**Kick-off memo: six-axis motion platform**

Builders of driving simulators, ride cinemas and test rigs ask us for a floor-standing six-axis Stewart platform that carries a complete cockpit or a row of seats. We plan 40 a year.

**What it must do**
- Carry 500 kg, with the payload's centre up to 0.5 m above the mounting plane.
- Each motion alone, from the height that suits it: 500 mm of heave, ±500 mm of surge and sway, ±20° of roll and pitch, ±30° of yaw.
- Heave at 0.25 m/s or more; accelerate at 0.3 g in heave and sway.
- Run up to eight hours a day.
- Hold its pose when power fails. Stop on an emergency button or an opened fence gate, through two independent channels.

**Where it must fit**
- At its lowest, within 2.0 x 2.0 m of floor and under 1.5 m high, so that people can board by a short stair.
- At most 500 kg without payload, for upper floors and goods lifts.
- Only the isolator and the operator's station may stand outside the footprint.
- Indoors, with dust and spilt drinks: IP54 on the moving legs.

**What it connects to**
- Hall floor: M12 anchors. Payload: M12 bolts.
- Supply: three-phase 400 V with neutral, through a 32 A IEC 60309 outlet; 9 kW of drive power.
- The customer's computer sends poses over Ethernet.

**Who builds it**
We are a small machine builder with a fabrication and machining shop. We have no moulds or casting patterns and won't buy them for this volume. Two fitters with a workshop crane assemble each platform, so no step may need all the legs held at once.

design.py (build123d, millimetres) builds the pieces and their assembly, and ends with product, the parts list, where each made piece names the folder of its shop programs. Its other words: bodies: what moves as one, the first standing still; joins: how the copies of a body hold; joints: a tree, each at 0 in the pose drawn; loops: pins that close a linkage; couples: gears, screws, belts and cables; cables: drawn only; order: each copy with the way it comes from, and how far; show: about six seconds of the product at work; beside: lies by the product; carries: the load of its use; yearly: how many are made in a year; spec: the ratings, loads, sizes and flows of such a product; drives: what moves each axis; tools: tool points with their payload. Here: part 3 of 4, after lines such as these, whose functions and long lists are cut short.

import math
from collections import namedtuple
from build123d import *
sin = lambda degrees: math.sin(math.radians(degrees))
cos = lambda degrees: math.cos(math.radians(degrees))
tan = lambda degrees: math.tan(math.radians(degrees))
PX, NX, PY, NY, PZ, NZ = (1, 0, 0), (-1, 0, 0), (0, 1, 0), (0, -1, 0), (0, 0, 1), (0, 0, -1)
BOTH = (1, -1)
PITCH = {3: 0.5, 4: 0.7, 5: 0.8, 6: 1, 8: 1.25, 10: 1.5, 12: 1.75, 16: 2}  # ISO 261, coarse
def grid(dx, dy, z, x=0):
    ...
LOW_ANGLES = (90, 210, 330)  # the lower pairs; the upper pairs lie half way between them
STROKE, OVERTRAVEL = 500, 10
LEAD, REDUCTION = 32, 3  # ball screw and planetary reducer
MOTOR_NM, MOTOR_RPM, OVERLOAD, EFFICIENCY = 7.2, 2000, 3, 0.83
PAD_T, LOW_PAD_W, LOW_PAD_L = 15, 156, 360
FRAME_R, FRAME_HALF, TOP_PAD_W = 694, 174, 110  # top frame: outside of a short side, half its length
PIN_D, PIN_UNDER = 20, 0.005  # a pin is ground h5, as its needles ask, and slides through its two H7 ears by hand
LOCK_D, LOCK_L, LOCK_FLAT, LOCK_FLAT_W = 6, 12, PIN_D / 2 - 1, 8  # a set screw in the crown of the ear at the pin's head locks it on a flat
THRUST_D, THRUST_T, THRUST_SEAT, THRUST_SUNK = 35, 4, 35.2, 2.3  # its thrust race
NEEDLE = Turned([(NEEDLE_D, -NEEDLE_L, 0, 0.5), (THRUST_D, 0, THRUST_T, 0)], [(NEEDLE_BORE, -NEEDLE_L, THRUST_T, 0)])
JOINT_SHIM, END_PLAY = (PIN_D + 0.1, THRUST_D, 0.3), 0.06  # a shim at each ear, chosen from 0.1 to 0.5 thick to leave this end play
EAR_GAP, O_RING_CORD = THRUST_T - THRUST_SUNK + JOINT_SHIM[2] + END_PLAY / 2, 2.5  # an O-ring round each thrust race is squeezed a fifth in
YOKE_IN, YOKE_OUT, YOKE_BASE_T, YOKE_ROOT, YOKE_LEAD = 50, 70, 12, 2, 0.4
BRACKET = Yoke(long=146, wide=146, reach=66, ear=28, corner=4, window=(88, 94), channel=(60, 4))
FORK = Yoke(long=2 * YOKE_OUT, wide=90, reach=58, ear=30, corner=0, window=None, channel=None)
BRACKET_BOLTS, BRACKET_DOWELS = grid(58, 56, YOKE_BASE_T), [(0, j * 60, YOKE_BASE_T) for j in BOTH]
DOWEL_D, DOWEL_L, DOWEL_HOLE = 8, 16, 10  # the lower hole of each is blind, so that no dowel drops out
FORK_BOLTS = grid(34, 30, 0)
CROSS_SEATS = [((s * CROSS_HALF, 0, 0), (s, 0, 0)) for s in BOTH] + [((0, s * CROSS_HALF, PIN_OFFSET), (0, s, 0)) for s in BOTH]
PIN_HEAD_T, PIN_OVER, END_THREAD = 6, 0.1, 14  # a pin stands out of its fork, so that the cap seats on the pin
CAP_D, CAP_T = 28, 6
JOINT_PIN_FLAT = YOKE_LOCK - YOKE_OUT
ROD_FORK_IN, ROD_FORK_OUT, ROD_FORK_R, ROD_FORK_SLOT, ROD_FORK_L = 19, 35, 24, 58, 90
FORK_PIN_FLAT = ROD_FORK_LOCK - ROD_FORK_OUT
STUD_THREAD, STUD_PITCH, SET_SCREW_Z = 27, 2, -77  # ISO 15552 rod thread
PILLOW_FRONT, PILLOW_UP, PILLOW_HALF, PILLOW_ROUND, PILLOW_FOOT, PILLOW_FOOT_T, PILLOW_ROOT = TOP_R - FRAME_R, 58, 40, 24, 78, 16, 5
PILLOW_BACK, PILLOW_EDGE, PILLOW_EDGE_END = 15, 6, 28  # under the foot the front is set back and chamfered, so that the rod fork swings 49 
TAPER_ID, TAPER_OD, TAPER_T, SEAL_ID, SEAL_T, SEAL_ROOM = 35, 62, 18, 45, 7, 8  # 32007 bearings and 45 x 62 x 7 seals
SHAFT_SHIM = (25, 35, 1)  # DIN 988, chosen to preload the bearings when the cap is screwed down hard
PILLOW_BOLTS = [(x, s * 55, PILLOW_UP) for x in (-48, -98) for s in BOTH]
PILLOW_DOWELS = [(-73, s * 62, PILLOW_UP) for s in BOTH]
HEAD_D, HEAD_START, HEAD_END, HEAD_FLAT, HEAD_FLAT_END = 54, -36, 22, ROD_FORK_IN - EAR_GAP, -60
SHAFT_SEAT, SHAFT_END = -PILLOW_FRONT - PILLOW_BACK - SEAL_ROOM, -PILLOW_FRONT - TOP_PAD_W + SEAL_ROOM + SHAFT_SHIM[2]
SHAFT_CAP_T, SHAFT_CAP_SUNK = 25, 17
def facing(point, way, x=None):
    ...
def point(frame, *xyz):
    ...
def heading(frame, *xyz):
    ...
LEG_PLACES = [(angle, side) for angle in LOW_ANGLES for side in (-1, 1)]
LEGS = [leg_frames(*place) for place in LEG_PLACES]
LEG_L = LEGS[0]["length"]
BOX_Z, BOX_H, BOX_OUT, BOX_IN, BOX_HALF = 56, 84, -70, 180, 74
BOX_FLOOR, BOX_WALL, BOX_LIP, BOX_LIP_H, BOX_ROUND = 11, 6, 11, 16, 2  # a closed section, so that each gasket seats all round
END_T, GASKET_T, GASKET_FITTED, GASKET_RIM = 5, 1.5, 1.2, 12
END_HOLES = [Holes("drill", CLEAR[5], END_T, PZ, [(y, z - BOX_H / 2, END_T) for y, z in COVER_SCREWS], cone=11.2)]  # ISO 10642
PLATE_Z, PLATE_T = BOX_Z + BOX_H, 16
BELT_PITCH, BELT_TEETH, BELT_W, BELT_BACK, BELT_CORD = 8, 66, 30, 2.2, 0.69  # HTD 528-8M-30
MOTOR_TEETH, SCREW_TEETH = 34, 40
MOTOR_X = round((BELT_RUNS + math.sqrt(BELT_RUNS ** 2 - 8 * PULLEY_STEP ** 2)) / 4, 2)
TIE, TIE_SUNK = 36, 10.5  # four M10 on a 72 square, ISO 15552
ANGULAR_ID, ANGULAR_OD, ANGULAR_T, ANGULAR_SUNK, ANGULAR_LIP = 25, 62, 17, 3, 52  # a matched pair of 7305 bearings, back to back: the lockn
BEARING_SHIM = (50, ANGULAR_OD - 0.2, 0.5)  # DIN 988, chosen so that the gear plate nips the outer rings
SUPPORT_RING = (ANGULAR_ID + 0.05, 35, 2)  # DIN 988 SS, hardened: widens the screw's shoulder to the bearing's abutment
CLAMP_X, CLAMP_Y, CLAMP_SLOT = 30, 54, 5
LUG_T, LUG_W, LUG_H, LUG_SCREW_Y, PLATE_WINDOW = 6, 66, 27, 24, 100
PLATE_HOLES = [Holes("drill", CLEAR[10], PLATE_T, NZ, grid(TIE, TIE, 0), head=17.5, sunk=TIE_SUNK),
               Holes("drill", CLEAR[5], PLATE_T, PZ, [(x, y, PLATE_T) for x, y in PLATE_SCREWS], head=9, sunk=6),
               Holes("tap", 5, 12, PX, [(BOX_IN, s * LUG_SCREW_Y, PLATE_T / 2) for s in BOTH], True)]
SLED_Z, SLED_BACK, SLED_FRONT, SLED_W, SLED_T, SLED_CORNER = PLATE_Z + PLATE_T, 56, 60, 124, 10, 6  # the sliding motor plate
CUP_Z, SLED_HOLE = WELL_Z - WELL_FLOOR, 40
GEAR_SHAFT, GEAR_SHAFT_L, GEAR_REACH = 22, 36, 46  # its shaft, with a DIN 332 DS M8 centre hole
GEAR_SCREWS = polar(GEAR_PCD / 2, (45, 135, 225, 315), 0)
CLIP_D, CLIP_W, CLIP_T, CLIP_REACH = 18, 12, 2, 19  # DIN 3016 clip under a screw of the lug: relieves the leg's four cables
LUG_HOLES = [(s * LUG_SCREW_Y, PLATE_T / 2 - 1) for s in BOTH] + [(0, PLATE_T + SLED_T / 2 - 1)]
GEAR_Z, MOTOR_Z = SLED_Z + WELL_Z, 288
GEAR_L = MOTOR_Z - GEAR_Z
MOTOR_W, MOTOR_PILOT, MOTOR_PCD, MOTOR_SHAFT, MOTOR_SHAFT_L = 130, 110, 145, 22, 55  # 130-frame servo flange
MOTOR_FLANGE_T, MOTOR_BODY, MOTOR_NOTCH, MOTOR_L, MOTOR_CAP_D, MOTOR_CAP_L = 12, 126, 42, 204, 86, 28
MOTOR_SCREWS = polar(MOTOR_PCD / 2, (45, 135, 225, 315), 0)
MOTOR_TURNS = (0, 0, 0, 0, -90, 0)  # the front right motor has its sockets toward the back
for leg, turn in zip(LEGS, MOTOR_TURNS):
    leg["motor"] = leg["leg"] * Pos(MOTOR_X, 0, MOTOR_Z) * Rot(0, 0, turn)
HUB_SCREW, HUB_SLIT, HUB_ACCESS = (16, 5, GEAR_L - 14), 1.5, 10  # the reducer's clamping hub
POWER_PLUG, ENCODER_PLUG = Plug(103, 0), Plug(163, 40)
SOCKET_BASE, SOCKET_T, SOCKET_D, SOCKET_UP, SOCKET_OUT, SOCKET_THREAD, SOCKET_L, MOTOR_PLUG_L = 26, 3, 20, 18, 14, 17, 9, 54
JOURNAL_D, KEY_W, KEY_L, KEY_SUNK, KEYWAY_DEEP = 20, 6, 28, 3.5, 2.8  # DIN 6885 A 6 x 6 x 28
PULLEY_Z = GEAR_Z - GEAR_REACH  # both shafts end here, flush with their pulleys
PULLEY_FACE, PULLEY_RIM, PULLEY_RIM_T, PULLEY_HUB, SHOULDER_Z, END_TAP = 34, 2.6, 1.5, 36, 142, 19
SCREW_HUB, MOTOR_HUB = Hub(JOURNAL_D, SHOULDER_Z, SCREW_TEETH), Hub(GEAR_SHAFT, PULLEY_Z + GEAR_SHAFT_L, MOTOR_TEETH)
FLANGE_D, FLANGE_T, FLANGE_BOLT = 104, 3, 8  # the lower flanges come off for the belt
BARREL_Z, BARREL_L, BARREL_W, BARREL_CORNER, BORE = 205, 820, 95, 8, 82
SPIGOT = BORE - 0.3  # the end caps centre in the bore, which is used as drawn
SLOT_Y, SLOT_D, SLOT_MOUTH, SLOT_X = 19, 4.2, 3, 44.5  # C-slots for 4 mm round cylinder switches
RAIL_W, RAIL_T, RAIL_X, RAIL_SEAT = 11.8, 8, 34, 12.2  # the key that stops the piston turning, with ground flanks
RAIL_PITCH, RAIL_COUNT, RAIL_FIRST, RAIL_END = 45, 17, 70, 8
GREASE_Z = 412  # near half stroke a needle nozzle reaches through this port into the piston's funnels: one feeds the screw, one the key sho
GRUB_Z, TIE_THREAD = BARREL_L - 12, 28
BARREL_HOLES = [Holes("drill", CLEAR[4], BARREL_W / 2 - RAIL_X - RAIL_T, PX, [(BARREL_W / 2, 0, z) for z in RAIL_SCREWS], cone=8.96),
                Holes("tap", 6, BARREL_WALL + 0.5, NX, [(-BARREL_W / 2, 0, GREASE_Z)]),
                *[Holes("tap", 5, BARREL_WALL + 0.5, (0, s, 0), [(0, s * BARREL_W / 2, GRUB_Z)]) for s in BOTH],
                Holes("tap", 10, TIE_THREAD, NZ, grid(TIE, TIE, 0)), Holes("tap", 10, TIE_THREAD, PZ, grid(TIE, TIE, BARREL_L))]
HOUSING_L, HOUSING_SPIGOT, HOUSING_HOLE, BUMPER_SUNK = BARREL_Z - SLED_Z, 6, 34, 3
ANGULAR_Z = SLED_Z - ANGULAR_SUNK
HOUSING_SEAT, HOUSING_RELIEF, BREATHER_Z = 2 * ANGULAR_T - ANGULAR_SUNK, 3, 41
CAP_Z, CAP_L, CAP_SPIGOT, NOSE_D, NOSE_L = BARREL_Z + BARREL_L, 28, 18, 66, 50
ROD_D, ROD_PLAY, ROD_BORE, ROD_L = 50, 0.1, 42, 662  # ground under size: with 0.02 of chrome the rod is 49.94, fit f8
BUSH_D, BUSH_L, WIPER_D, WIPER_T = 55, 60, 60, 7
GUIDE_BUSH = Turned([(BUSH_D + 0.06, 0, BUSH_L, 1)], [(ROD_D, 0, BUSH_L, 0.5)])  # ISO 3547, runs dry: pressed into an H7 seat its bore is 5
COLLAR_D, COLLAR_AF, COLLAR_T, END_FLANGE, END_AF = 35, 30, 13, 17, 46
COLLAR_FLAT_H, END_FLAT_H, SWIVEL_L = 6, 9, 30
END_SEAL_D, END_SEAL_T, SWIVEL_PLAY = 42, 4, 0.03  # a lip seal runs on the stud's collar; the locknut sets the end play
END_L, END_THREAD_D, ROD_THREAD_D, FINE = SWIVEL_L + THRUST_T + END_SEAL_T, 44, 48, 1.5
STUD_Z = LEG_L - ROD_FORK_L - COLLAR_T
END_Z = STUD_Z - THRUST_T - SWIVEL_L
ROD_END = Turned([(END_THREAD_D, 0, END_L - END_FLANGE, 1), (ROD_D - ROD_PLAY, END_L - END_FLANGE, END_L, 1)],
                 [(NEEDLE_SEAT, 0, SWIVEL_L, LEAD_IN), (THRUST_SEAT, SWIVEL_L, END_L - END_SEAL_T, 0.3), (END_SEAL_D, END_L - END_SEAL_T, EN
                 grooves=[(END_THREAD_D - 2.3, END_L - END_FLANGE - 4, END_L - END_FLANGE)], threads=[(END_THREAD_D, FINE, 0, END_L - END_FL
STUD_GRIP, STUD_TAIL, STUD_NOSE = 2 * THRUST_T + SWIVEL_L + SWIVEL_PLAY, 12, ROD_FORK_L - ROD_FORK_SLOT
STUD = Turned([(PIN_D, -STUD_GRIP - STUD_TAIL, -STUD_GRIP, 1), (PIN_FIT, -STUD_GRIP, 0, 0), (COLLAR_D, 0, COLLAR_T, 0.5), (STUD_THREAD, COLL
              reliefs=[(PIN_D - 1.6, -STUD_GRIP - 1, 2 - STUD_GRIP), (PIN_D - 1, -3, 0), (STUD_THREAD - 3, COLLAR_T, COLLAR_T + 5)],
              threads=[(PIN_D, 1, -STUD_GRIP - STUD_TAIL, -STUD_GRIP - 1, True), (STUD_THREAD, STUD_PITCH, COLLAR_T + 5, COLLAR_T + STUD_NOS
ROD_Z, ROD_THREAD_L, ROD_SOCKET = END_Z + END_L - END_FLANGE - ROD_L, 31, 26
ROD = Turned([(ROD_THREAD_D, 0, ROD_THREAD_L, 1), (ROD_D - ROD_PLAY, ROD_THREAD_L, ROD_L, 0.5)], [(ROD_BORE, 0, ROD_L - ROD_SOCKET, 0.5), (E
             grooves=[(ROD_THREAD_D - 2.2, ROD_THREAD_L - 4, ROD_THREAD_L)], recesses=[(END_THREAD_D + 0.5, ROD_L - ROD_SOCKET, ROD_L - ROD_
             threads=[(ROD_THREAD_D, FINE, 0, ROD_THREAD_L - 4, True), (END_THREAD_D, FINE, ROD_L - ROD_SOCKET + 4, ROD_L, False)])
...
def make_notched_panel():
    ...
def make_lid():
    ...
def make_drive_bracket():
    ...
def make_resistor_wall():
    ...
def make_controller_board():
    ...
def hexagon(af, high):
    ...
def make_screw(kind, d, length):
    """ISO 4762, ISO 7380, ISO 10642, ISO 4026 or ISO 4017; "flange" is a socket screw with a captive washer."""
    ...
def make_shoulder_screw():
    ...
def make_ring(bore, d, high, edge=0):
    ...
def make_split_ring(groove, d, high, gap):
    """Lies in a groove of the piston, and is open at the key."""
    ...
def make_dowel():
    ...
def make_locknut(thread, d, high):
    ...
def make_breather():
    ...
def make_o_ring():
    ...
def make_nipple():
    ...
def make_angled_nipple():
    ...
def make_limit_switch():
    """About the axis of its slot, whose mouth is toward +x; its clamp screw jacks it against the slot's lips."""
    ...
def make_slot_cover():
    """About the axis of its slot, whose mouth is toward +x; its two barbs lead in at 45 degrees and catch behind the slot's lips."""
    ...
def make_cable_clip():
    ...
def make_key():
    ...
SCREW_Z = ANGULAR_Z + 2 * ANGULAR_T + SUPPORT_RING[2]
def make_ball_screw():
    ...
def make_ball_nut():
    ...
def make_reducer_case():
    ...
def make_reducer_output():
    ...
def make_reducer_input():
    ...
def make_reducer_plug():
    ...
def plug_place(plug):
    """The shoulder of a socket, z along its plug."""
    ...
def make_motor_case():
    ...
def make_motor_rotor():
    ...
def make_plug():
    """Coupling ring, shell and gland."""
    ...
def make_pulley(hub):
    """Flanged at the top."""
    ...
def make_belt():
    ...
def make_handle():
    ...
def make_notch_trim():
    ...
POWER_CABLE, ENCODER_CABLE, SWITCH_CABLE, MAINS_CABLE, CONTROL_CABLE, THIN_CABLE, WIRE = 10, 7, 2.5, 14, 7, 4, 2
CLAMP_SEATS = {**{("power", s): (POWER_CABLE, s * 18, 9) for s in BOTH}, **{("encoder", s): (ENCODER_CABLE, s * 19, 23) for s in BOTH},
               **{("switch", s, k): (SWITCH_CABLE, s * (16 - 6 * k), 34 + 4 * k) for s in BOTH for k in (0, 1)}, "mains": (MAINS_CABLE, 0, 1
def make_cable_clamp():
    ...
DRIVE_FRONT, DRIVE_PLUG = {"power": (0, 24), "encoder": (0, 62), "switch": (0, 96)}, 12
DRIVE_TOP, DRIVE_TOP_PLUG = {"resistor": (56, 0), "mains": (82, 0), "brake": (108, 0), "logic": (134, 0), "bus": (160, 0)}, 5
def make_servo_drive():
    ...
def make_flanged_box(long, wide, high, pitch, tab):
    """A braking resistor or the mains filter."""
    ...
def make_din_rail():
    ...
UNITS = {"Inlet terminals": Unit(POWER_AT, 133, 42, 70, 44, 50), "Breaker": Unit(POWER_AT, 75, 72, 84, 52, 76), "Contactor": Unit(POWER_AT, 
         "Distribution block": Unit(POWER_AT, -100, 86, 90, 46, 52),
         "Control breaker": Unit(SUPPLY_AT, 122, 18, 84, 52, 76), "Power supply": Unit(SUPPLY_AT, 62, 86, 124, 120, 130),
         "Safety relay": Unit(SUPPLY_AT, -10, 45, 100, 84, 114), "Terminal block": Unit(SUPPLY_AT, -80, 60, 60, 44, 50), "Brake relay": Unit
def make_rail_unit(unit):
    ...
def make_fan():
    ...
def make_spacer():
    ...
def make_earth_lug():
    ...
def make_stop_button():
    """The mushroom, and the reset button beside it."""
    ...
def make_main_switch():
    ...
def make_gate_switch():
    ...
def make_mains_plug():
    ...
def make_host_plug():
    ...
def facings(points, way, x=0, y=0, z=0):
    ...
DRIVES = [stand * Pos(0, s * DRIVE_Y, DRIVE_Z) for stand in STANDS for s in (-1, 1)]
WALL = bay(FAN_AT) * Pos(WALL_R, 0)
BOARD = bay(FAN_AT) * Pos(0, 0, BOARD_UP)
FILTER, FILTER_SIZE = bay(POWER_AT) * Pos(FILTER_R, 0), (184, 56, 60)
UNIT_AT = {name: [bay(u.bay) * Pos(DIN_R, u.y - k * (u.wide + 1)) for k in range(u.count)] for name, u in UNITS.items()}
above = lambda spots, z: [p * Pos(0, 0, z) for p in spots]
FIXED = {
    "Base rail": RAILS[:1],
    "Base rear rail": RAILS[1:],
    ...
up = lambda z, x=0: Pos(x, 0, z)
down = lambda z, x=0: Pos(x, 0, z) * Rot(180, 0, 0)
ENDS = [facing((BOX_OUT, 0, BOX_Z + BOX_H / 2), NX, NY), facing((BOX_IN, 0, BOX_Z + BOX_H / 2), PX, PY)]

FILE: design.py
LUG = facing((BOX_IN, 0, PLATE_Z + 1), PX, PY)
SHAFTS = (("screw", 0, SCREW_HUB), ("pulley", MOTOR_X, MOTOR_HUB))
CLIP = LUG * Pos(*LUG_HOLES[0], LUG_T)
# Each pin: frame, body, the head's face with x toward the ear's crown, the cap's face
PINS = [("bracket", "base", facing((YOKE_OUT, 0, BRACKET.reach), PX, PZ), facing((-YOKE_OUT - PIN_OVER, 0, BRACKET.reach), NX)),
        ("leg", "barrel", facing((0, -YOKE_OUT, 0), NY, NZ), facing((0, YOKE_OUT + PIN_OVER, 0), PY)),
        ("fork", "fork", facing((0, -ROD_FORK_OUT, 0), NY, PZ), facing((0, ROD_FORK_OUT + PIN_OVER, 0), PY))]
CAPS = [(frame, body, cap) for frame, body, _, cap in PINS] + [("leg", "screw", up(TIP_Z + TIP_L))]
# The faces of the cross block and the swivel shaft that look at an ear
CHEEKS = [("cross", "cross", facing(p, way)) for p, way in CROSS_SEATS] + [("shaft", "shaft", facing((0, s * HEAD_FLAT, 0), (0, s, 0))) for s in BOTH]
PILLOW = Pos(-PILLOW_FRONT, 0)
PILLOW_ENDS = [PILLOW * facing((-PILLOW_BACK, 0, 0), NX), PILLOW * facing((-TOP_PAD_W, 0, 0), PX)]


def on(frame, body, *places):
    return [(frame, body, place) for place in places]


# What each leg has: frame, body and place of each copy.
LEG = {
    "Lower bracket": on("bracket", "base", Pos()),
    "Bracket bolt": on("bracket", "base", *facings(BRACKET_BOLTS, PZ)),
    "Dowel": on("bracket", "base", *facings(BRACKET_DOWELS, PZ, z=-YOKE_BASE_T - DOWEL_L / 2)) + on("pillow", "top", *facings(PILLOW_DOWELS, PZ, x=-PILLOW_FRONT, z=-DOWEL_L / 2)),
    "Cross block": on("cross", "cross", Pos()),
    "Needle bearing": (on("cross", "cross", *[facing(p, way) * up(-THRUST_SUNK) for p, way in CROSS_SEATS]) + on("leg", "rod", up(END_Z + SWIVEL_L), down(END_Z))
                       + on("shaft", "shaft", *[facing((0, s * (HEAD_FLAT - THRUST_SUNK), 0), (0, s, 0)) for s in BOTH])),
    "Joint shim": [(frame, body, cheek * up(THRUST_T - THRUST_SUNK)) for frame, body, cheek in CHEEKS],
    "Joint O-ring": [(frame, body, cheek * up(EAR_GAP / 2)) for frame, body, cheek in CHEEKS],
    "Grease nipple": [(frame, body, head * up(PIN_HEAD_T)) for frame, body, head, _ in PINS],
    "Joint pin": [pin[:3] for pin in PINS[:2]],
    "Fork pin": [PINS[2][:3]],
    "Pin set screw": [(frame, body, head * facing((LOCK_FLAT + LOCK_L, 0, flat), PX)) for (frame, body, head, _), flat in zip(PINS, (JOINT_PIN_FLAT, JOINT_PIN_FLAT, FORK_PIN_FLAT))],
    "Pin cap": CAPS,
    "Pin screw": [(frame, body, cap * up(CAP_T)) for frame, body, cap in CAPS],
    "Rear fork": on("leg", "barrel", facing((0, 0, FORK.reach), NZ, NY)),
    "Fork screw": on("leg", "barrel", *facings([(y, x, BOX_Z + BOX_FLOOR) for x, y, _ in FORK_BOLTS], PZ)),
    "Belt box": on("leg", "barrel", up(BOX_Z)),
    "End gasket": on("leg", "barrel", *ENDS),
    "End cover": on("leg", "barrel", *above(ENDS, GASKET_FITTED)),
    "End screw": on("leg", "barrel", *[end * Pos(x, y, z + GASKET_FITTED) for end in ENDS for x, y, z in END_HOLES[0].at]),
    "Gear plate": on("leg", "barrel", up(PLATE_Z)),
    "Plate screw": on("leg", "barrel", *facings(PLATE_HOLES[1].at, PZ, z=PLATE_Z - PLATE_HOLES[1].sunk)),
    "Motor plate": on("leg", "barrel", up(SLED_Z, MOTOR_X)),
    "Clamp screw": on("leg", "barrel", *facings(grid(CLAMP_X, CLAMP_Y, PLATE_Z, MOTOR_X), NZ)),
    "Tension lug": on("leg", "barrel", LUG),
    "Cable clip": on("leg", "barrel", CLIP),
    "Lug screw": on("leg", "barrel", CLIP * up(CLIP_T), LUG * Pos(*LUG_HOLES[1], LUG_T)),
    "Tension screw": on("leg", "barrel", LUG * Pos(*LUG_HOLES[2], LUG_T)),
    "Reducer case": on("leg", "barrel", up(GEAR_Z, MOTOR_X)),
    "Reducer output": on("leg", "pulley", up(GEAR_Z, MOTOR_X)),
    "Reducer input": on("leg", "rotor", up(GEAR_Z, MOTOR_X)),
    "Hub screw": on("leg", "rotor", up(GEAR_Z, MOTOR_X) * facing(HUB_SCREW, PY)),
    "Reducer plug": on("leg", "barrel", up(GEAR_Z, MOTOR_X) * facing((HUB_SCREW[0], MOTOR_W / 2, HUB_SCREW[2]), PY)),
    "Reducer screw": on("leg", "barrel", *facings(GEAR_SCREWS, NZ, x=MOTOR_X, z=SLED_Z + CUP_Z)),
    "Motor case": on("motor", "barrel", Pos()),
    "Motor rotor": on("motor", "rotor", Pos()),
    "Motor screw": on("motor", "barrel", *facings(MOTOR_SCREWS, PZ, z=MOTOR_FLANGE_T)),
    "Power plug": on("motor", "barrel", plug_place(POWER_PLUG)),
    "Encoder plug": on("motor", "barrel", plug_place(ENCODER_PLUG)),
    "Key": [("leg", body, up((PULLEY_Z + hub.end) / 2, x + hub.d / 2 - KEY_SUNK)) for body, x, hub in SHAFTS],
    "Screw pulley": on("leg", "screw", up(PULLEY_Z)),
    "Pulley flange": [("leg", body, down(PULLEY_Z, x)) for body, x, _ in SHAFTS],
    "Flange bolt": [("leg", body, down(PULLEY_Z - FLANGE_T, x)) for body, x, _ in SHAFTS],
    "Motor pulley": on("leg", "pulley", up(PULLEY_Z, MOTOR_X)),
    # To change the belt: both end covers off, slacken the motor plate, take the flanges off the pulleys and draw the belt down and out.
    "Belt": on("leg", "barrel", up(PULLEY_Z + (PULLEY_FACE - BELT_W) / 2)),
    "Bearing housing": on("leg", "barrel", up(SLED_Z)),
    "Screw bearing outer": on("leg", "barrel", up(ANGULAR_Z + ANGULAR_T), up(ANGULAR_Z)),
    "Screw bearing inner": on("leg", "screw", up(ANGULAR_Z + ANGULAR_T), up(ANGULAR_Z)),
    "Support ring": on("leg", "screw", down(SCREW_Z)),
    "Bearing shim": on("leg", "barrel", down(ANGULAR_Z)),
    "Screw locknut": on("leg", "screw", down(ANGULAR_Z)),
    "Breather": on("leg", "barrel", facing((BARREL_W / 2, 0, SLED_Z + BREATHER_Z), PX)),
    "Rear bumper": on("leg", "barrel", up(BARREL_Z + HOUSING_SPIGOT - BUMPER_SUNK)),
    "Rear tie screw": on("leg", "barrel", *facings(grid(TIE, TIE, PLATE_Z + TIE_SUNK), NZ)),
    "Ball screw": on("leg", "screw", up(SCREW_Z)),
    "Ball nut": on("leg", "rod", up(PISTON_Z)),
    "Nut screw": on("leg", "rod", *facings(NUT_SCREWS, NZ, z=PISTON_Z - NUT_FLANGE_T)),
    "Piston": on("leg", "rod", up(PISTON_Z)),
    "Wear ring": on("leg", "rod", *[up(PISTON_Z + z) for z in RINGS]),
    "Magnet ring": on("leg", "rod", up(PISTON_Z + MAGNET_Z)),
    "Key shoe": on("leg", "rod", facing((SHOE_X, 0, PISTON_Z + SHOE_Z), PX, PY)),
    "Tip bush": on("leg", "screw", up(TIP_Z)),
    "Rod": on("leg", "rod", up(ROD_Z)),
    "Barrel": on("leg", "barrel", up(BARREL_Z)),
    "Key rail": on("leg", "barrel", up(BARREL_Z + RAIL_FIRST - RAIL_END, RAIL_X)),
    "Rail screw": on("leg", "barrel", *facings(BARREL_HOLES[0].at, PX, z=BARREL_Z)),
    "Grease plug": on("leg", "barrel", facing((-BARREL_W / 2, 0, BARREL_Z + GREASE_Z), NX)),
    "Limit switch": on("leg", "barrel", *[Pos(SLOT_Y, s * SLOT_X, z - SWITCH_L / 2) * Rot(0, 0, s * 90) for s, z in zip(BOTH, SWITCH_Z)]),
    "Slot cover": on("leg", "barrel", Pos(SLOT_Y, -SLOT_X, SWITCH_Z[1] - SWITCH_L / 2 - STRIP_L) * Rot(0, 0, -90)),
    "Front cap": on("leg", "barrel", up(CAP_Z)),
    "Front tie screw": on("leg", "barrel", *facings(grid(TIE, TIE, CAP_Z + CAP_L - TIE_SUNK), PZ)),
    "Cap set screw": on("leg", "barrel", *[facing((0, s * (SPIGOT / 2 + 6), BARREL_Z + GRUB_Z), (0, s, 0)) for s in BOTH]),
    "Guide bush": on("leg", "barrel", up(CAP_Z - NOSE_L)),
    "Wiper": on("leg", "barrel", up(CAP_Z + CAP_L - WIPER_T)),
    "Front bumper": on("leg", "barrel", down(CAP_Z - NOSE_L)),
    "Rod end": on("leg", "rod", up(END_Z)),
    "Swivel seal": on("leg", "rod", up(END_Z + END_L - END_SEAL_T)),
    "Swivel nipple": on("fork", "fork", up(-ROD_FORK_SLOT)),
    "Swivel stud": on("fork", "fork", up(STUD_Z - LEG_L)),
    "Stud locknut": on("fork", "fork", down(STUD_Z - LEG_L - STUD_GRIP)),
    "Rod fork": on("fork", "fork", Pos()),
    "Fork set screw": on("fork", "fork", facing((STUD_THREAD / 2 + 6, 0, SET_SCREW_Z), PX)),
    "Swivel shaft": on("shaft", "shaft", Pos()),
    "Shaft shim": on("shaft", "shaft", down(SHAFT_END)),
    "Shaft cap": on("shaft", "shaft", down(SHAFT_END - SHAFT_SHIM[2])),
    "Shaft screw": on("shaft", "shaft", down(SHAFT_END - SHAFT_SHIM[2] - SHAFT_CAP_T + SHAFT_CAP_SUNK)),
    "Pillow block": on("pillow", "top", PILLOW),
    "Shaft bearing outer": on("pillow", "top", *above(PILLOW_ENDS, SEAL_ROOM)),
    "Shaft bearing inner": on("pillow", "shaft", *above(PILLOW_ENDS, SEAL_ROOM)),
    "Shaft seal": on("pillow", "top", *PILLOW_ENDS),
    "Pillow screw": on("pillow", "top", *facings(PILLOW_BOLTS, PZ, x=-PILLOW_FRONT, z=PAD_T)),
}


def places(name):
    return FIXED[name] if name in FIXED else [leg[frame] * place for leg in LEGS for frame, _, place in LEG[name]]


SCREWS = {
    "Bracket bolt": ("ISO4762", 12, 25), "Pin screw": ("ISO10642", 6, 16), "Fork screw": ("ISO10642", 10, 20), "End screw": ("ISO10642", 5, 16),
    "Plate screw": ("ISO4762", 5, 20), "Clamp screw": ("flange", 6, 25), "Lug screw": ("ISO4762", 5, 16), "Tension screw": ("ISO4762", 5, 20),
    "Reducer screw": ("ISO10642", 6, 20), "Motor screw": ("ISO4762", 8, 25), "Rear tie screw": ("ISO4762", 10, 80),
    "Nut screw": ("ISO7380", 8, 25), "Rail screw": ("ISO10642", 4, 12), "Front tie screw": ("ISO4762", 10, 40), "Cap set screw": ("ISO4026", 5, 6),
    "Fork set screw": ("ISO4026", 6, 6), "Shaft screw": ("ISO4762", 10, 30), "Pillow screw": ("ISO4762", 10, 30), "Handle screw": ("ISO7380", 6, 10),
    "Lid earth screw": ("ISO7380", 4, 8), "Drive screw": ("ISO4762", 5, 8), "Resistor screw": ("ISO4762", 4, 8),
    "Fan screw": ("ISO4762", 4, 30), "Floor screw": ("ISO4762", 4, 6), "Board screw": ("ISO4762", 3, 6), "Hub screw": ("ISO4762", 5, 16),
    "Foot screw": ("ISO4762", 4, 10), "Flange bolt": ("ISO4017", FLANGE_BOLT, 16), "Grease plug": ("ISO7380", 6, 6), "Pin set screw": ("ISO4026", LOCK_D, LOCK_L),
}
NUT_T, LOCKNUT_T, STUD_NUT_T = 5, 10.5, 9.6


def make_nut():
    with BuildPart() as nut:
        hexagon(7, NUT_T)
        band(0, 4, 0, NUT_T, Mode.SUBTRACT)
    return nut.part


def copies(name, shape=None):
    shape = make_screw(*SCREWS[name]) if shape is None else shape
    return [place * shape for place in places(name)]


if __name__ == "__main__":
    assembly = Compound(children=[
        *copies("Base rail", make_base_rail()),  # Base rail
        *copies("Base rear rail", make_base_rear_rail()),  # Base rear rail
        *copies("Base side", make_base_side()),  # Base side
        *copies("Base sleeve", make_base_sleeve()),  # Base sleeve
        *copies("Base spine", make_base_spine()),  # Base spine
        *copies("Base cross tube", make_base_cross_tube()),  # Base cross tube
        *copies("Base diagonal", make_base_diagonal()),  # Base diagonal
        *copies("Base brace", make_base_brace()),  # Base brace
        *copies("Base gusset", make_base_gusset()),  # Base gusset
        *copies("Base pad", make_base_pad()),  # Base pad
        *copies("Cabinet floor", make_cabinet_floor()),  # Cabinet floor
        *copies("Cover lug", make_cover_lug()),  # Cover lug
        *copies("Top short tube", make_top_short_tube()),  # Top short tube
        *copies("Top long tube", make_top_long_tube()),  # Top long tube
        *copies("Top sleeve", make_top_sleeve()),  # Top sleeve
        *copies("Top spoke", make_top_spoke()),  # Top spoke
        *copies("Top hub", make_top_hub()),  # Top hub
        *copies("Top cover plate", make_top_cover_plate()),  # Top cover plate
        *copies("Top pad", make_top_pad()),  # Top pad
        *copies("Plain panel", make_plain_panel()),  # Plain panel
        *copies("Notched panel", make_notched_panel()),  # Notched panel
        *copies("Notch trim", make_notch_trim()),  # Notch trim
        *copies("Lid", make_lid()),  # Lid
        *copies("Handle", make_handle()),  # Handle
        *copies("Handle screw"),  # Handle screw
        *copies("Lid earth screw"),  # Lid earth screw
        *copies("Lid earth nut", make_nut()),  # Lid earth nut
        *copies("Earth lug", make_earth_lug()),  # Earth lug
        *copies("Cover screw", make_shoulder_screw()),  # Cover screw
        *copies("Drive bracket", make_drive_bracket()),  # Drive bracket
        *copies("Servo drive", make_servo_drive()),  # Servo drive
        *copies("Drive screw"),  # Drive screw
        *copies("Resistor wall", make_resistor_wall()),  # Resistor wall
        *copies("Braking resistor", make_flanged_box(RESISTOR_L, RESISTOR_W, RESISTOR_T, RESISTOR_PITCH, RESISTOR_TAB)),  # Braking resistor
        *copies("Resistor screw"),  # Resistor screw
        *copies("Fan", make_fan()),  # Fan
        *copies("Fan screw"),  # Fan screw
        *copies("DIN rail", make_din_rail()),  # DIN rail
        *copies("Inlet terminals", make_rail_unit(UNITS["Inlet terminals"])),  # Inlet terminals
        *copies("Breaker", make_rail_unit(UNITS["Breaker"])),  # Breaker
        *copies("Contactor", make_rail_unit(UNITS["Contactor"])),  # Contactor
        *copies("Distribution block", make_rail_unit(UNITS["Distribution block"])),  # Distribution block
        *copies("Control breaker", make_rail_unit(UNITS["Control breaker"])),  # Control breaker
        *copies("Power supply", make_rail_unit(UNITS["Power supply"])),  # Power supply
        *copies("Safety relay", make_rail_unit(UNITS["Safety relay"])),  # Safety relay
        *copies("Terminal block", make_rail_unit(UNITS["Terminal block"])),  # Terminal block
        *copies("Brake relay", make_rail_unit(UNITS["Brake relay"])),  # Brake relay
        *copies("Mains filter", make_flanged_box(*FILTER_SIZE, FILTER_PITCH, FILTER_TAB)),  # Mains filter
        *copies("Cable clamp", make_cable_clamp()),  # Cable clamp
        *copies("Foot screw"),  # Foot screw
        *copies("Floor screw"),  # Floor screw
        *copies("Board spacer", make_spacer()),  # Board spacer
        *copies("Controller board", make_controller_board()),  # Controller board
        *copies("Board screw"),  # Board screw
        *copies("Stop button", make_stop_button()),  # Stop button
        *copies("Gate switch", make_gate_switch()),  # Gate switch
        *copies("Main switch", make_main_switch()),  # Main switch
        *copies("Mains plug", make_mains_plug()),  # Mains plug
        *copies("Host plug", make_host_plug()),  # Host plug
        *copies("Lower bracket", make_lower_bracket()),  # Lower bracket
        *copies("Bracket bolt"),  # Bracket bolt
        *copies("Dowel", make_dowel()),  # Dowel
        *copies("Cross block", make_cross_block()),  # Cross block
        *copies("Needle bearing", make_turned(NEEDLE)),  # Needle bearing
        *copies("Joint shim", make_ring(*JOINT_SHIM)),  # Joint shim
        *copies("Joint O-ring", make_o_ring()),  # Joint O-ring
        *copies("Grease nipple", make_nipple()),  # Grease nipple
        *copies("Joint pin", make_joint_pin()),  # Joint pin
        *copies("Fork pin", make_fork_pin()),  # Fork pin
        *copies("Pin set screw"),  # Pin set screw
        *copies("Pin cap", make_pin_cap()),  # Pin cap
        *copies("Pin screw"),  # Pin screw
        *copies("Rear fork", make_rear_fork()),  # Rear fork
        *copies("Fork screw"),  # Fork screw
        *copies("Belt box", make_belt_box()),  # Belt box
        *copies("End gasket", make_end_gasket()),  # End gasket
        *copies("End cover", make_end_cover()),  # End cover
        *copies("End screw"),  # End screw
        *copies("Gear plate", make_gear_plate()),  # Gear plate
        *copies("Plate screw"),  # Plate screw
        *copies("Motor plate", make_motor_plate()),  # Motor plate
        *copies("Clamp screw"),  # Clamp screw
        *copies("Tension lug", make_tension_lug()),  # Tension lug
        *copies("Cable clip", make_cable_clip()),  # Cable clip
        *copies("Lug screw"),  # Lug screw
        *copies("Tension screw"),  # Tension screw
        *copies("Reducer case", make_reducer_case()),  # Reducer case
        *copies("Reducer output", make_reducer_output()),  # Reducer output
        *copies("Reducer input", make_reducer_input()),  # Reducer input
        *copies("Hub screw"),  # Hub screw
        *copies("Reducer plug", make_reducer_plug()),  # Reducer plug
        *copies("Reducer screw"),  # Reducer screw
        *copies("Motor case", make_motor_case()),  # Motor case
        *copies("Motor rotor", make_motor_rotor()),  # Motor rotor
        *copies("Motor screw"),  # Motor screw
        *copies("Power plug", make_plug()),  # Power plug
        *copies("Encoder plug", make_plug()),  # Encoder plug
        *copies("Key", make_key()),  # Key

        *copies("Screw pulley", make_pulley(SCREW_HUB)),  # Screw pulley
        *copies("Pulley flange", make_pulley_flange()),  # Pulley flange
        *copies("Flange bolt"),  # Flange bolt
        *copies("Motor pulley", make_pulley(MOTOR_HUB)),  # Motor pulley
        *copies("Belt", make_belt()),  # Belt
        *copies("Bearing housing", make_bearing_housing()),  # Bearing housing
        *copies("Screw bearing outer", make_ring(43.1, ANGULAR_OD, ANGULAR_T, 1)),  # Screw bearing outer
        *copies("Screw bearing inner", make_ring(ANGULAR_ID, 43, ANGULAR_T, 1)),  # Screw bearing inner
        *copies("Bearing shim", make_ring(*BEARING_SHIM)),  # Bearing shim
        *copies("Support ring", make_ring(*SUPPORT_RING)),  # Support ring
        *copies("Screw locknut", make_locknut(ANGULAR_ID, 38, LOCKNUT_T)),  # Screw locknut
        *copies("Breather", make_breather()),  # Breather
        *copies("Rear bumper", make_ring(*REAR_BUMPER)),  # Rear bumper
        *copies("Rear tie screw"),  # Rear tie screw
        *copies("Ball screw", make_ball_screw()),  # Ball screw
        *copies("Ball nut", make_ball_nut()),  # Ball nut
        *copies("Nut screw"),  # Nut screw
        *copies("Piston", make_piston()),  # Piston
        *copies("Wear ring", make_split_ring(RING_D, BORE - BORE_PLAY, RING_W, CHANNEL_W)),  # Wear ring
        *copies("Magnet ring", make_split_ring(MAGNET_D, PISTON_D - 1, MAGNET_W, SHOE_W + 2)),  # Magnet ring
        *copies("Key shoe", make_key_shoe()),  # Key shoe
        *copies("Tip bush", make_tip_bush()),  # Tip bush
        *copies("Rod", make_rod()),  # Rod
        *copies("Barrel", make_barrel()),  # Barrel
        *copies("Key rail", make_key_rail()),  # Key rail
        *copies("Rail screw"),  # Rail screw
        *copies("Grease plug"),  # Grease plug
        *copies("Limit switch", make_limit_switch()),  # Limit switch
        *copies("Slot cover", make_slot_cover()),  # Slot cover
        *copies("Front cap", make_front_cap()),  # Front cap
        *copies("Front tie screw"),  # Front tie screw
        *copies("Cap set screw"),  # Cap set screw
        *copies("Guide bush", make_turned(GUIDE_BUSH)),  # Guide bush
        *copies("Wiper", make_ring(ROD_D - 0.5, WIPER_D + 0.1, WIPER_T, 0.5)),  # Wiper
        *copies("Front bumper", make_ring(*FRONT_BUMPER)),  # Front bumper
        *copies("Rod end", make_rod_end()),  # Rod end
        *copies("Swivel stud", make_swivel_stud()),  # Swivel stud
        *copies("Swivel seal", make_ring(COLLAR_D - 0.4, END_SEAL_D + 0.25, END_SEAL_T, 0.3)),  # Swivel seal
        *copies("Swivel nipple", make_angled_nipple()),  # Swivel nipple
        *copies("Stud locknut", make_locknut(PIN_D, 32, STUD_NUT_T)),  # Stud locknut
        *copies("Rod fork", make_rod_fork()),  # Rod fork
        *copies("Fork set screw"),  # Fork set screw
        *copies("Swivel shaft", make_swivel_shaft()),  # Swivel shaft
        *copies("Shaft shim", make_ring(*SHAFT_SHIM)),  # Shaft shim
        *copies("Shaft cap", make_shaft_cap()),  # Shaft cap
        *copies("Shaft screw"),  # Shaft screw
        *copies("Pillow block", make_pillow_block()),  # Pillow block
        *copies("Shaft bearing outer", make_ring(49.1, TAPER_OD, TAPER_T, 1)),  # Shaft bearing outer
        *copies("Shaft bearing inner", make_ring(TAPER_ID, 49, TAPER_T, 1)),  # Shaft bearing inner
        *copies("Shaft seal", make_ring(SEAL_ID - 0.4, TAPER_OD + 0.1, SEAL_T, 0.5)),  # Shaft seal
        *copies("Pillow screw"),  # Pillow screw
    ])

# ---------------------------------------------------------------- the product
YEARLY = 40
S235, S355, C45, ALU, CASE, FREE = "mild steel S235", "structural steel S355", "steel C45", "aluminium 6061-T6", "case-hardening steel 16MnCr5", "free-cutting steel 11SMnPb30"
PALE, BLACK_STEEL, BLACK, ZINC = "#cfd3d6 paint", "blackened steel", "#1d1d20 paint", "zinc steel"
MADE = {
    **{name: (S235, PALE) for name in ("Base rail", "Base rear rail", "Base side", "Base spine", "Base cross tube", "Base diagonal", "Base brace", "Base gusset", "Base pad", "Cabinet floor", "Cover lug",
                                       "Base sleeve", "Top sleeve", "Top short tube", "Top long tube", "Top hub", "Top pad")},
    "Top spoke": (S355, PALE),
    **{name: ("steel DC01", PALE) for name in ("Plain panel", "Notched panel", "Lid")},
    **{name: ("aluminium 5052-H32", "aluminium") for name in ("Drive bracket", "Resistor wall", "Pulley flange")},
    **{name: (C45, BLACK_STEEL) for name in ("Lower bracket", "Cross block", "Rod fork")},
    "Tension lug": (S235, BLACK_STEEL), "Rear fork": ("aluminium 7075-T6", BLACK),
    **{name: (ALU, BLACK) for name in ("End cover", "Gear plate", "Motor plate", "Bearing housing", "Front cap", "Pillow block")},
    **{name: (CASE, "steel") for name in ("Joint pin", "Fork pin", "Swivel stud")},
    **{name: (FREE, ZINC) for name in ("Pin cap", "Shaft cap")},
    "Key shoe": ("phosphor bronze", "bronze"), "Tip bush": ("acetal (POM)", "white plastic"),
    "Belt box": ("aluminium 6063-T6", BLACK), "Barrel": ("aluminium 6063-T6", "aluminium"), "Piston": (ALU, "aluminium"),
    "End gasket": ("rubber NBR", "black rubber"), "Key rail": (C45, "steel"), "Rod": (C45, "chrome"), "Rod end": (C45, "chrome"),
    "Swivel shaft": ("alloy steel 42CrMo4", ZINC), "Controller board": ("FR4", "green plastic"), "Top cover plate": (S355, PALE),
}


def thread(male, d, start, end, pitch=None):
    return {"male": male, "d": d, "pitch": pitch or PITCH[d], "from": list(start), "to": list(end)}


def tapped(d, deep, way, mouths, pitch=None):
    return [thread(False, d, p, Vector(p) - Vector(way) * deep, pitch) for p in mouths]


def bought(name, finish, material, grams, threads=()):
    return {"bought": name, "finish": finish, "material": material, "grams": grams, **({"threads": list(threads)} if threads else {})}


MOTOR = "AC servo motor 130 frame 400 V 1.5 kW 7.2 Nm 2000 rpm with 24 V 16 Nm holding brake and batteryless multi-turn 23-bit absolute encoder"
REDUCER, BALL_SCREW = "planetary reducer 90 frame 3:1 85 Nm, output bearings for 1.7 kN radial at mid-shaft", "ball screw 32 x 32 C7 with flange nut and machined ends"
ANGULAR, TAPER = "angular contact bearing 7305-2RS 25 x 62 x 17, of a matched DB pair with light preload", "tapered roller bearing 32007 35 x 62 x 18"
BOUGHT = {
    **{name: {"bought": f"{kind} M{d}x{length}", "finish": BLACK_STEEL} for name, (kind, d, length) in SCREWS.items()},
    "Clamp screw": bought("socket screw with captive washer M6x25", BLACK_STEEL, "steel", 8, [thread(True, 6, (0, 0, 0), (0, 0, -25))]),
    "Cover screw": bought("slotted pan head shoulder screw DIN 923 M5 x 2.5", BLACK_STEEL, "steel", 3.5, [thread(True, 5, (0, 0, -STEP_L), (0, 0, -STEP_L - STEP_THREAD))]),
    "Lid earth screw": {"bought": "ISO7380 M4x8"}, "Lid earth nut": {"bought": "ISO10511 M4"}, "Dowel": {"bought": f"ISO2338 {DOWEL_D}x{DOWEL_L}"},
    "Needle bearing": bought("combined needle bearing, radial and thrust, with thrust plate, 20 x 26 x 18", "steel", "steel", 34),
    "Screw bearing outer": bought(ANGULAR, "steel", "steel", 140), "Screw bearing inner": bought(ANGULAR, "steel", "steel", 90),
    "Shaft bearing outer": bought(TAPER, "steel", "steel", 90), "Shaft bearing inner": bought(TAPER, "steel", "steel", 130),
    "Shaft seal": bought("lip seal 45 x 62 x 7 NBR", "black rubber", "rubber NBR", 14), "Wiper": bought("metal-cased rod wiper 50 x 60 x 7 polyurethane", "black rubber", "TPU", 16),
    "Screw locknut": bought("self-locking slotted nut GUK M25x1.5", ZINC, "steel", 45, tapped(ANGULAR_ID, LOCKNUT_T, NZ, [(0, 0, 0)], FINE)),
    "Stud locknut": bought("self-locking slotted nut GUK M20x1", ZINC, "steel", 32, tapped(PIN_D, STUD_NUT_T, NZ, [(0, 0, 0)], 1)),
    "Key": bought("parallel key DIN 6885 A 6 x 6 x 28", "steel", "steel", 8),
    "Bearing shim": bought("shim ring DIN 988 50 x 62 x 0.5", "steel", "steel", 4), "Shaft shim": bought("shim ring DIN 988 25 x 35 x 1", "steel", "steel", 4),
    "Cable clip": bought("rubber-lined clip DIN 3016 18 x 12", "black rubber", "steel", 9),
    "Belt": bought(f"timing belt HTD {BELT_TEETH * BELT_PITCH}-8M-{BELT_W}, high-torque grade for 2.1 kN", "black rubber", "rubber CR", 87),
    **{name: bought(f"timing pulley HTD {hub.teeth}-8M-{BELT_W}, hard-anodised, one flange, with steel taper clamping bush 1610 bore {hub.d}", "aluminium", "aluminium", grams)
       for name, hub, grams in (("Motor pulley", MOTOR_HUB, 690), ("Screw pulley", SCREW_HUB, 910))},
    "Guide bush": bought("wrapped plain bush ISO 3547 50 x 55 x 60, steel-backed, lined with bronze and PTFE", "steel", "steel", 185),
    "Support ring": bought("support ring DIN 988 SS 25 x 35 x 2, hardened", "steel", "steel", 7),
    "Joint shim": bought("shim ring 20 x 35 x 0.3", "steel", "steel", 1.5), "Joint O-ring": bought("O-ring 35 x 2.5 NBR", "black rubber", "rubber NBR", 0.7),
    "Swivel seal": bought("metal-cased lip seal 35 x 42 x 4 NBR", "black rubber", "rubber NBR", 3),
    "Grease nipple": bought("flush grease nipple DIN 3405 A M6", ZINC, "steel", 2, [thread(True, 6, (0, 0, 0), (0, 0, -6))]),
    "Swivel nipple": bought("angled grease nipple DIN 3405 C M8", ZINC, "steel", 9, [thread(True, 8, (0, 0, 0), (0, 0, -6))]),
    "Motor case": bought(MOTOR, BLACK, "aluminium", 6300, [thread(True, SOCKET_THREAD, point(plug_place(p), 0, 0, SOCKET_L), plug_place(p).position, 1) for p in (POWER_PLUG, ENCODER_PLUG)]),
    "Motor rotor": bought(MOTOR, "steel", "steel", 2100),
    "Power plug": bought("power plug M17, 3 + PE + 2 pins, 630 V 14 A", BLACK, "zinc", 65, tapped(SOCKET_THREAD, SOCKET_L, NZ, [(0, 0, 0)], 1)),
    "Encoder plug": bought("signal plug M17, 8 pins, keyed apart from the power plug", BLACK, "zinc", 65, tapped(SOCKET_THREAD, SOCKET_L, NZ, [(0, 0, 0)], 1)),
    "Reducer case": bought(REDUCER, BLACK, "aluminium", 1700, tapped(6, 14, NZ, GEAR_SCREWS) + tapped(8, 16, PZ, [(x, y, GEAR_L) for x, y, _ in MOTOR_SCREWS])),
    "Reducer output": bought(REDUCER, "steel", "steel", 850, tapped(FLANGE_BOLT, END_TAP, NZ, [(0, 0, -GEAR_REACH)])),
    "Reducer input": bought(REDUCER, "steel", "steel", 300, tapped(5, 13, PY, [(HUB_SCREW[0], -HUB_SLIT / 2, HUB_SCREW[2])])),
    "Reducer plug": bought("hole plug 10 mm", "black plastic", "LDPE", 0.5),
    "Ball screw": bought(BALL_SCREW, "steel", "steel", 4450, [thread(True, ANGULAR_ID, (0, 0, SHOULDER_Z - SCREW_Z), (0, 0, ANGULAR_Z + 2 - SCREW_Z), FINE),
                         *tapped(FLANGE_BOLT, END_TAP, NZ, [(0, 0, PULLEY_Z - SCREW_Z)]), *tapped(6, END_TAP, PZ, [(0, 0, TIP_Z + TIP_L - SCREW_Z)])]),
    "Ball nut": bought(BALL_SCREW, "steel", "steel", 1150),
    "Rear bumper": bought("polyurethane buffer ring 36 x 50 x 20, 90 Shore A", "#c9a227 plastic", "TPU", 23),
    "Front bumper": bought("polyurethane buffer ring 52 x 66 x 25, 90 Shore A", "#c9a227 plastic", "TPU", 39),
    "Wear ring": bought("split snap-on piston guide ring 82 x 77 x 15", "#3a6ea5 plastic", "acetal (POM)", 12),
    "Magnet ring": bought("split rubber magnet ring 80 x 74 x 6", "#4a3b32 plastic", "rubber NBR", 15),
    "Limit switch": bought("magnetic cylinder switch 24 V, drop-in type for 4 mm C-slot, with clamp screw", "black plastic", "PA6", 0.6),
    "Slot cover": bought(f"slot cover strip for 4 mm C-slot, cut to {STRIP_L}", "black rubber", "TPE", 4),
    "Breather": bought("sintered breather M10x1", "brass", "brass", 8, [thread(True, 10, (0, 0, 0), (0, 0, -7), 1)]),
    "Handle": bought("bridge handle 84 mm with M6 inserts", "black plastic", "PA6-GF30", 28, tapped(6, 12, NZ, [(0, s * HANDLE_PITCH / 2, 0) for s in BOTH])),
    "Notch trim": bought("edge grommet strip for 1.2 mm sheet", "black rubber", "rubber EPDM", 4),
    "Cable clamp": bought("split cable clamp with rubber inserts and blanks", "black plastic", "PA6", 75),
    "Earth lug": bought("ring terminal M4 for 4 mm2 earth wire", "tin", "copper", 3),
    "Servo drive": bought("servo drive 3 x 400 V 1.5 kW 13 A peak with CANopen, STO, and 24 V brake output fed from a terminal of its own", "#d9d6cc plastic", "PC-ABS V0", 1600),
    "Braking resistor": bought("braking resistor 100 ohm 300 W aluminium-clad, with thermal switch 24 V 2 A that opens at 180 C", "aluminium", "aluminium", 620),
    "Fan": bought("fan 120 x 25 24 V 4 W", "black plastic", "PBT-GF30", 160),
    "DIN rail": bought("mounting rail EN 60715 35 x 7.5 x 340", ZINC, "steel", 113),
    "Inlet terminals": bought("terminal blocks 6 mm2 400 V 41 A for L1, L2, L3 and N, with a PE terminal that clamps to the rail", "#8a9099 plastic", "PA6 V0", 90),
    "Main switch": bought("enclosed main switch 4 pole 400 V 32 A, lockable, with PE terminal and two glands", "#6d7075 plastic", "PC", 480),
    "Gate switch": bought("coded safety switch for a guard gate, two channels 24 V", "black plastic", "PBT-GF30", 50),
    "Breaker": bought("circuit breaker 4 pole 400 V C20", "white plastic", "PA6 V0", 450),
    "Contactor": bought("contactor 3 pole 400 V 25 A with 24 V coil and mirror contact", "#5b5f63 plastic", "PA6 V0", 380),
    "Distribution block": bought("distribution terminal block 3 pole + PE 400 V 80 A", "#8a9099 plastic", "PA6 V0", 260),
    "Control breaker": bought("circuit breaker 1 pole + N 230 V C6", "white plastic", "PA6 V0", 120),
    "Power supply": bought("DIN rail power supply 230 V to 24 V 480 W", "aluminium", "aluminium", 1500),
    "Safety relay": bought("safety relay 24 V 8 A: two two-channel inputs, monitored reset, contactor feedback, delayed contacts", "#e8c31a plastic", "PA6 V0", 300),
    "Terminal block": bought("fused terminal block 24 V 20 A, one fuse a branch", "#8a9099 plastic", "PA6 V0", 120),
    "Brake relay": bought("force-guided relay with 24 V coil, make contact for 24 V 10 A DC with suppressor, and mirror contact", "#5b5f63 plastic", "PA6 V0", 130),
    "Mains filter": bought("mains filter 3 x 400 V + N 20 A", "steel", "steel", 800),
    "Board spacer": bought("hexagon spacer M3 x 10 male-female", "brass", "brass", 2, [thread(True, 3, (0, 0, 0), (0, 0, -4)), *tapped(3, 7, PZ, [(0, 0, BOARD_UP)])]),
    "Stop button": bought("emergency stop button with two break contacts and reset button 24 V, in their box, with gland", "#c0281e plastic", "PC", 300),
    "Mains plug": bought("mains plug IEC 60309 3P+N+PE 400 V 32 A", "black plastic", "PA6", 230),
    "Host plug": bought("RJ45 plug", "clear", "PC", 3),
}
PLANNED = {name: [thread(male, d, (0, 0, z0), (0, 0, z1), pitch) for d, pitch, z0, z1, male in sizes.threads]
           for name, sizes in (("Rod", ROD), ("Rod end", ROD_END), ("Piston", PISTON), ("Swivel stud", STUD))}
PLANNED["Rod fork"] = tapped(STUD_THREAD, ROD_FORK_L - ROD_FORK_SLOT, NZ, [(0, 0, -ROD_FORK_L)], STUD_PITCH)
PIECES = {**{name: {"folder": name.lower().replace(" ", "_"), "material": material, "finish": finish, **({"threads": PLANNED[name]} if name in PLANNED else {})}
             for name, (material, finish) in MADE.items()}, **BOUGHT}


def every(name, *which):
    return [f"{name}-{i + 1}" for i in which or range(len(FIXED[name]))]


def of(k, name, *which):
    """Copies in leg k."""
    return [f"{name}-{k * len(LEG[name]) + i + 1}" for i in which or range(len(LEG[name]))]


def one(k, name, i=0):
    return of(k, name, i)[0]


def body_of(k, link):
    return link if link in ("base", "top") else f"{link} {k + 1}"


BODIES = {"base": [], "top": [copy for name in FIXED if name.startswith("Top ") for copy in every(name)]}
for k in range(len(LEGS)):
    for name, spots in LEG.items():
        for copy, (_, link, _) in zip(of(k, name), spots):
            BODIES.setdefault(body_of(k, link), []).append(copy)

# MIG fillet welds on the frames, TIG seams and spot welds on the cover.
# The top cover plates are seam-welded along the spokes' corners and fillet-welded to the hub's free faces; the lower one is also plug-welded to the hub through its holes.
FRONT, REAR = "Base rail-1", "Base rear rail-1"
WELDS = [
    *[(rail, other) for rail in (FRONT, REAR) for other in (*every("Base side"), "Base spine-1")],
    *[(tube, other) for tube, side in zip(every("Base cross tube"), every("Base side")) for other in (side, "Base spine-1")],
    *[(tube, other) for name in ("Base diagonal", "Base brace", "Base gusset") for tube, rail, side in zip(every(name), (FRONT, FRONT, REAR, REAR), (1, 2, 1, 2)) for other in (rail, f"Base side-{side}")],
    *[("Base pad-1", other) for other in (REAR, "Base spine-1", *every("Base diagonal", 2, 3))],
    *[(f"Base pad-{pad}", other) for pad, n in ((2, 2), (3, 1)) for other in (FRONT, f"Base side-{n}", f"Base brace-{n}", f"Base gusset-{n}")],
    *[("Cabinet floor-1", other) for other in ("Base spine-1", *every("Base cross tube"), *every("Cover lug"))],
    *[(f"Top short tube-{k + 1}", other) for k in range(3) for other in (f"Top long tube-{k + 1}", f"Top long tube-{(k + 1) % 3 + 1}", f"Top spoke-{k + 1}", f"Top pad-{k + 1}")],
    *zip(every("Base sleeve"), [*["Base side-1"] * 3, *["Base side-2"] * 3, FRONT, FRONT, REAR, REAR]), *[(sleeve, f"Top long tube-{k // 2 + 1}") for k, sleeve in enumerate(every("Top sleeve"))],
    *[(spoke, other) for spoke in every("Top spoke") for other in ("Top hub-1", *every("Top cover plate"))],
    *[(plate, other) for plate in every("Top cover plate") for other in ("Top hub-1", *every("Top short tube"))], *[("Top cover plate-1", pad) for pad in every("Top pad")],
    *[(f"Plain panel-{k + 1}", f"Notched panel-{(k + step) % 3 + 1}") for k in range(3) for step in (0, 1)],
    *[("Lid-1", panel) for panel in every("Plain panel") + every("Notched panel")],
]
JOINS = [[*pair, "weld"] for pair in WELDS]
JOINS += [[trim, panel, "glue"] for trim, panel in zip(every("Notch trim"), every("Notched panel"))]
JOINS += [[copy, f"DIN rail-{1 + (unit.bay == SUPPLY_AT)}", "snap"] for name, unit in UNITS.items() for copy in every(name)]
LEG_JOINS = [("Dowel", (0, 1), "Lower bracket", "press"), ("Dowel", (2, 3), "Pillow block", "press"), ("Needle bearing", (0, 1, 2, 3), "Cross block", "press"),
             ("Needle bearing", (4, 5), "Rod end", "press"), ("Needle bearing", (6, 7), "Swivel shaft", "press"), ("Key shoe", (), "Piston", "press"),
             ("Tip bush", (), "Ball screw", "press"), ("Reducer input", (), "Motor rotor", "clamp"), ("Reducer plug", (), "Reducer case", "press"),
             ("Key", (0,), "Ball screw", "press"), ("Key", (1,), "Reducer output", "press"), ("Screw bearing outer", (), "Bearing housing", "press"),
             ("Screw bearing inner", (), "Ball screw", "press"), ("Rear bumper", (), "Bearing housing", "glue"), ("Front bumper", (), "Front cap", "glue"),
             ("Magnet ring", (), "Piston", "glue"), ("Wear ring", (), "Piston", "snap"), ("Swivel seal", (), "Rod end", "press"),
             ("Guide bush", (), "Front cap", "press"), ("Wiper", (), "Front cap", "press"), ("Limit switch", (), "Barrel", "clamp"), ("Slot cover", (), "Barrel", "snap"),
             ("Shaft bearing outer", (), "Pillow block", "press"), ("Shaft bearing inner", (), "Swivel shaft", "press"), ("Shaft seal", (), "Pillow block", "press")]
JOINS += [[copy, one(k, seat), how] for k in range(len(LEGS)) for name, which, seat, how in LEG_JOINS for copy in of(k, name, *which)]

# At the motor's peak the belt pulls 1.5 kN. It is tensioned to 0.8 kN a span, so that 1.6 kN stands on the middle of the reducer's shaft.
RATIO = REDUCTION * SCREW_TEETH / MOTOR_TEETH
SCREW_NM = MOTOR_NM * RATIO * EFFICIENCY
THRUST = round(2 * math.pi * SCREW_NM / LEAD * 1000, -2)
SPEED = round(MOTOR_RPM / RATIO / 60 * LEAD)
# The hinges of the two universal joints only follow the six strokes. With every leg 12 deep in either of its buffers the bracket pin turns from -25 to 60 degrees off upright,
# the fork pin from -24 to 50, the upper pin from -48 to 37 and the upper shaft from -28 to 71, and 2 of room is left; they are listed without a range
JOINTS, LOOPS, COUPLES, DRIVEN = [], [], [], []
for k, leg in enumerate(LEGS):
    n = k + 1

    def joint(name, parent, child, frame, way, x=0, kind="hinge", **more):
        return {"name": f"{name} {n}", "type": kind, "on": body_of(k, parent), "moves": body_of(k, child), "at": point(leg[frame], x, 0, 0), "axis": heading(leg[frame], *way), **more}

    JOINTS += [joint("bracket pin", "base", "cross", "cross", PX), joint("fork pin", "cross", "barrel", "leg", PY),
               joint("leg", "barrel", "rod", "leg", PZ, kind="slide", range=[0, STROKE]), joint("swivel", "rod", "fork", "fork", PZ), joint("upper pin", "fork", "shaft", "fork", PY),
               joint("screw", "barrel", "screw", "leg", PZ), joint("pulley", "barrel", "pulley", "leg", PZ, MOTOR_X), joint("rotor", "barrel", "rotor", "leg", PZ, MOTOR_X)]
    if k:  # the other five legs close their loops in the two bearings of their pillow blocks
        LOOPS += [{"between": [body_of(k, "shaft"), "top"], "at": point(leg["pillow"] * end, 0, 0, SEAL_ROOM + TAPER_T / 2), "axis": heading(leg["shaft"], *PZ)} for end in PILLOW_ENDS]
    else:
        JOINTS.append(joint("upper shaft", "shaft", "top", "shaft", PZ))
    COUPLES += [{"follows": f"screw {n}", "drive": f"leg {n}", "ratio": -360 / LEAD, "between": [one(k, "Ball screw"), one(k, "Ball nut")], "unit": True},
                {"follows": f"pulley {n}", "drive": f"screw {n}", "between": [one(k, "Motor pulley"), one(k, "Screw pulley")], "belt": one(k, "Belt")},
                {"follows": f"rotor {n}", "drive": f"pulley {n}", "ratio": REDUCTION, "between": [one(k, "Reducer input"), one(k, "Reducer output")], "unit": True}]
    DRIVEN.append({"joint": f"leg {n}", "by": [one(k, "Motor case"), one(k, "Motor rotor")], "rated": THRUST, "peak": THRUST * OVERLOAD, "speed": SPEED, "brake": True})


# ---------------------------------------------------------------- cables
def cable(d, finish, corners):
    """A cable along corners (body, point, radius), each rounded to that radius, four diameters at least, or what the straights leave room for."""
    ways = [(b[1] - a[1]) for a, b in zip(corners, corners[1:])]
    wish = [0, *[max(4 * d, c[2]) * tan(u.get_angle(v) / 2) for c, u, v in zip(corners[1:], ways, ways[1:])], 0]
    room = [min(1, 0.98 * way.length / max(a + b, 1e-9)) for way, a, b in zip(ways, wish, wish[1:])]
    through = [[corners[0][0], corners[0][1], ways[0].normalized()]]
    for i, (body, corner, _) in enumerate(corners[1:-1], 1):
        cut, before, after = wish[i] * min(room[i - 1], room[i]), ways[i - 1].normalized(), ways[i].normalized()
        through += [[body, corner - before * cut, before], [body, corner + after * cut, after]] if cut > 1 else [[body, corner, after]]
    return {"d": d, "finish": finish, "through": [*through, [corners[-1][0], corners[-1][1], ways[-1].normalized()]]}


def via(frame, *points, body="base", r=0):
    return [(body, point(frame, *p), r) for p in points]


def jumper(d, finish, start, end, high):
    """From one terminal up, across under the lid, and down to another."""
    return cable(d, finish, via(Pos(), start, (start.X, start.Y, FLOOR_Z + high), (end.X, end.Y, FLOOR_Z + high), end))


def through_clamp(angle, seat):
    """Inward through the notch and the clamp behind it."""
    _, y, z = CLAMP_SEATS[seat]
    return via(bay(angle), (SKIRT_R + 30, y, z), (CLAMP_R - 14, y, z))


CLIP_LANES = {0: (0, -3.9), 11: (0, 5.4), 19: (7.2, 2.6), -19: (-7.2, 2.6)}  # by its lane on the base: where each cable lies in the clip


def in_clip(lane):
    x, y = CLIP_LANES[lane]
    return BOX_IN + LUG_T + CLIP_T + CLIP_D / 2 + x, LUG_SCREW_Y + CLIP_REACH + y


def leg_cables(k):
    (angle, side), leg, motor, barrel, drive = LEG_PLACES[k], LEGS[k]["leg"], LEGS[k]["motor"], body_of(k, "barrel"), DRIVES[k]

    def to_drive(seat, lane, terminal, y=0):
        """Down through the clip on the belt housing, in a slack loop over the base, and in to the drive."""
        z, high = CLAMP_SEATS[seat][2], DRIVE_FRONT[terminal][1]
        return (via(leg, (*in_clip(lane), 195), (*in_clip(lane), 35), body=barrel)
                + via(bay(angle), (690 + lane / 2, side * 235, 0.55 * z + 6), (600, side * 215 - lane / 3, 0.55 * z), (520, side * 50 - lane / 3, 0.55 * z), r=45) + through_clamp(angle, seat)
                + via(drive, (DRIVE_D + DRIVE_PLUG + 18, y, high), (DRIVE_D + DRIVE_PLUG, y, high)))

    outlet = lambda plug, *run: via(motor * plug_place(plug), *[(0, 0, MOTOR_PLUG_L + r) for r in run], body=barrel)
    round_motor = lambda z: via(leg, (BOX_IN + 30, -100, z), body=barrel) if MOTOR_TURNS[k] else []
    out = [cable(POWER_CABLE, "black rubber", outlet(POWER_PLUG, 0, 30) + round_motor(275) + to_drive(("power", side), 0, "power")),
           cable(ENCODER_CABLE, "black rubber", outlet(ENCODER_PLUG, 0, 16) + via(motor, (MOTOR_BODY / 2 + SOCKET_UP, 54, 30), body=barrel) + round_motor(290) + to_drive(("encoder", side), 11, "encoder"))]
    for i, (s, z) in enumerate(zip(BOTH, SWITCH_Z)):
        groove = via(leg, (SLOT_Y, s * SLOT_X, z - SWITCH_L / 2), (SLOT_Y, s * SLOT_X, 250), (SLOT_Y, s * 58, 228), (40, s * 62, 195), (in_clip(s * 19)[0], s * 62, 195), body=barrel)
        out.append(cable(SWITCH_CABLE, "black rubber", groove + to_drive(("switch", side, i), s * 19, "switch", s * 8)))
    return out


def terminal(name, x, y=0, copy=0):
    """On a rail unit: x is -1 or 1 for the inner or outer row of terminals, 0 for its face."""
    unit = UNITS[name]
    return point(UNIT_AT[name][copy], x * (unit.long / 2 - 9), y, unit.shoulder if x else unit.high)


def on_drive(k, name, y=0):
    return point(DRIVES[k], DRIVE_TOP[name][0], y, DRIVE_H + DRIVE_TOP_PLUG)


def coil(centre, r, start, turns, rise, tilt=lambda turn: Rot(0, 0, 0)):
    """Spare cable in clockwise loops, eight corners to the turn."""
    return [("base", point(Pos(Vector(centre) + Vector(rise) * (i / 8)) * tilt(i / 8), r * cos(start - 45 * i), r * sin(start - 45 * i), 0), r) for i in range(round(8 * turns) + 1)]


def thermal_lead(side, row, end):
    """One of the two leads of a resistor's thermal switch, out into the gap between the two columns; end is -1 for the lower one."""
    z = RESISTOR_Z[row] + end * RESISTOR_W / 5
    return via(WALL, (RESISTOR_T / 2, side * (RESISTOR_Y - RESISTOR_L / 2 + 14), z), (RESISTOR_T / 2, side * 5, z))


over_wall = lambda side, p: via(WALL, (RESISTOR_T / 2, side * 5, WALL_H + 6), (-30, side * 5, WALL_H + 6)) + raised(p, WALL_H + 6)
on_board = lambda name: point(BOARD, *BOARD_PLUGS[name], BOARD_T + 9)
on_filter = lambda y: point(FILTER, 0, y, FILTER_SIZE[2])
raised = lambda p, high: via(Pos(), (p.X, p.Y, FLOOR_Z + high), p)
round_wall = lambda s, out, z0, z1: via(WALL, (RESISTOR_T / 2, s * (WALL_W / 2 + out), z0), (-40, s * (WALL_W / 2 + out), z1))
climb = lambda angle, seat, r: through_clamp(angle, seat)[:1] + via(bay(angle), (r, 0, CLAMP_SEATS[seat][2]), (r, 0, 200))
WHITE, GREY, EARTH, BLUE, RED = "#eeeeea plastic", "#6d7075 plastic", "#7fb52a plastic", "#2456a6 plastic", "#a8402c plastic"
BACK, ENTRY, BUS_ORDER, BRAKE_ORDER = LOW_ANGLES[0], LOW_ANGLES[1], (4, 5, 0, 1, 2, 3), (5, 4, 3, 2, 1, 0)
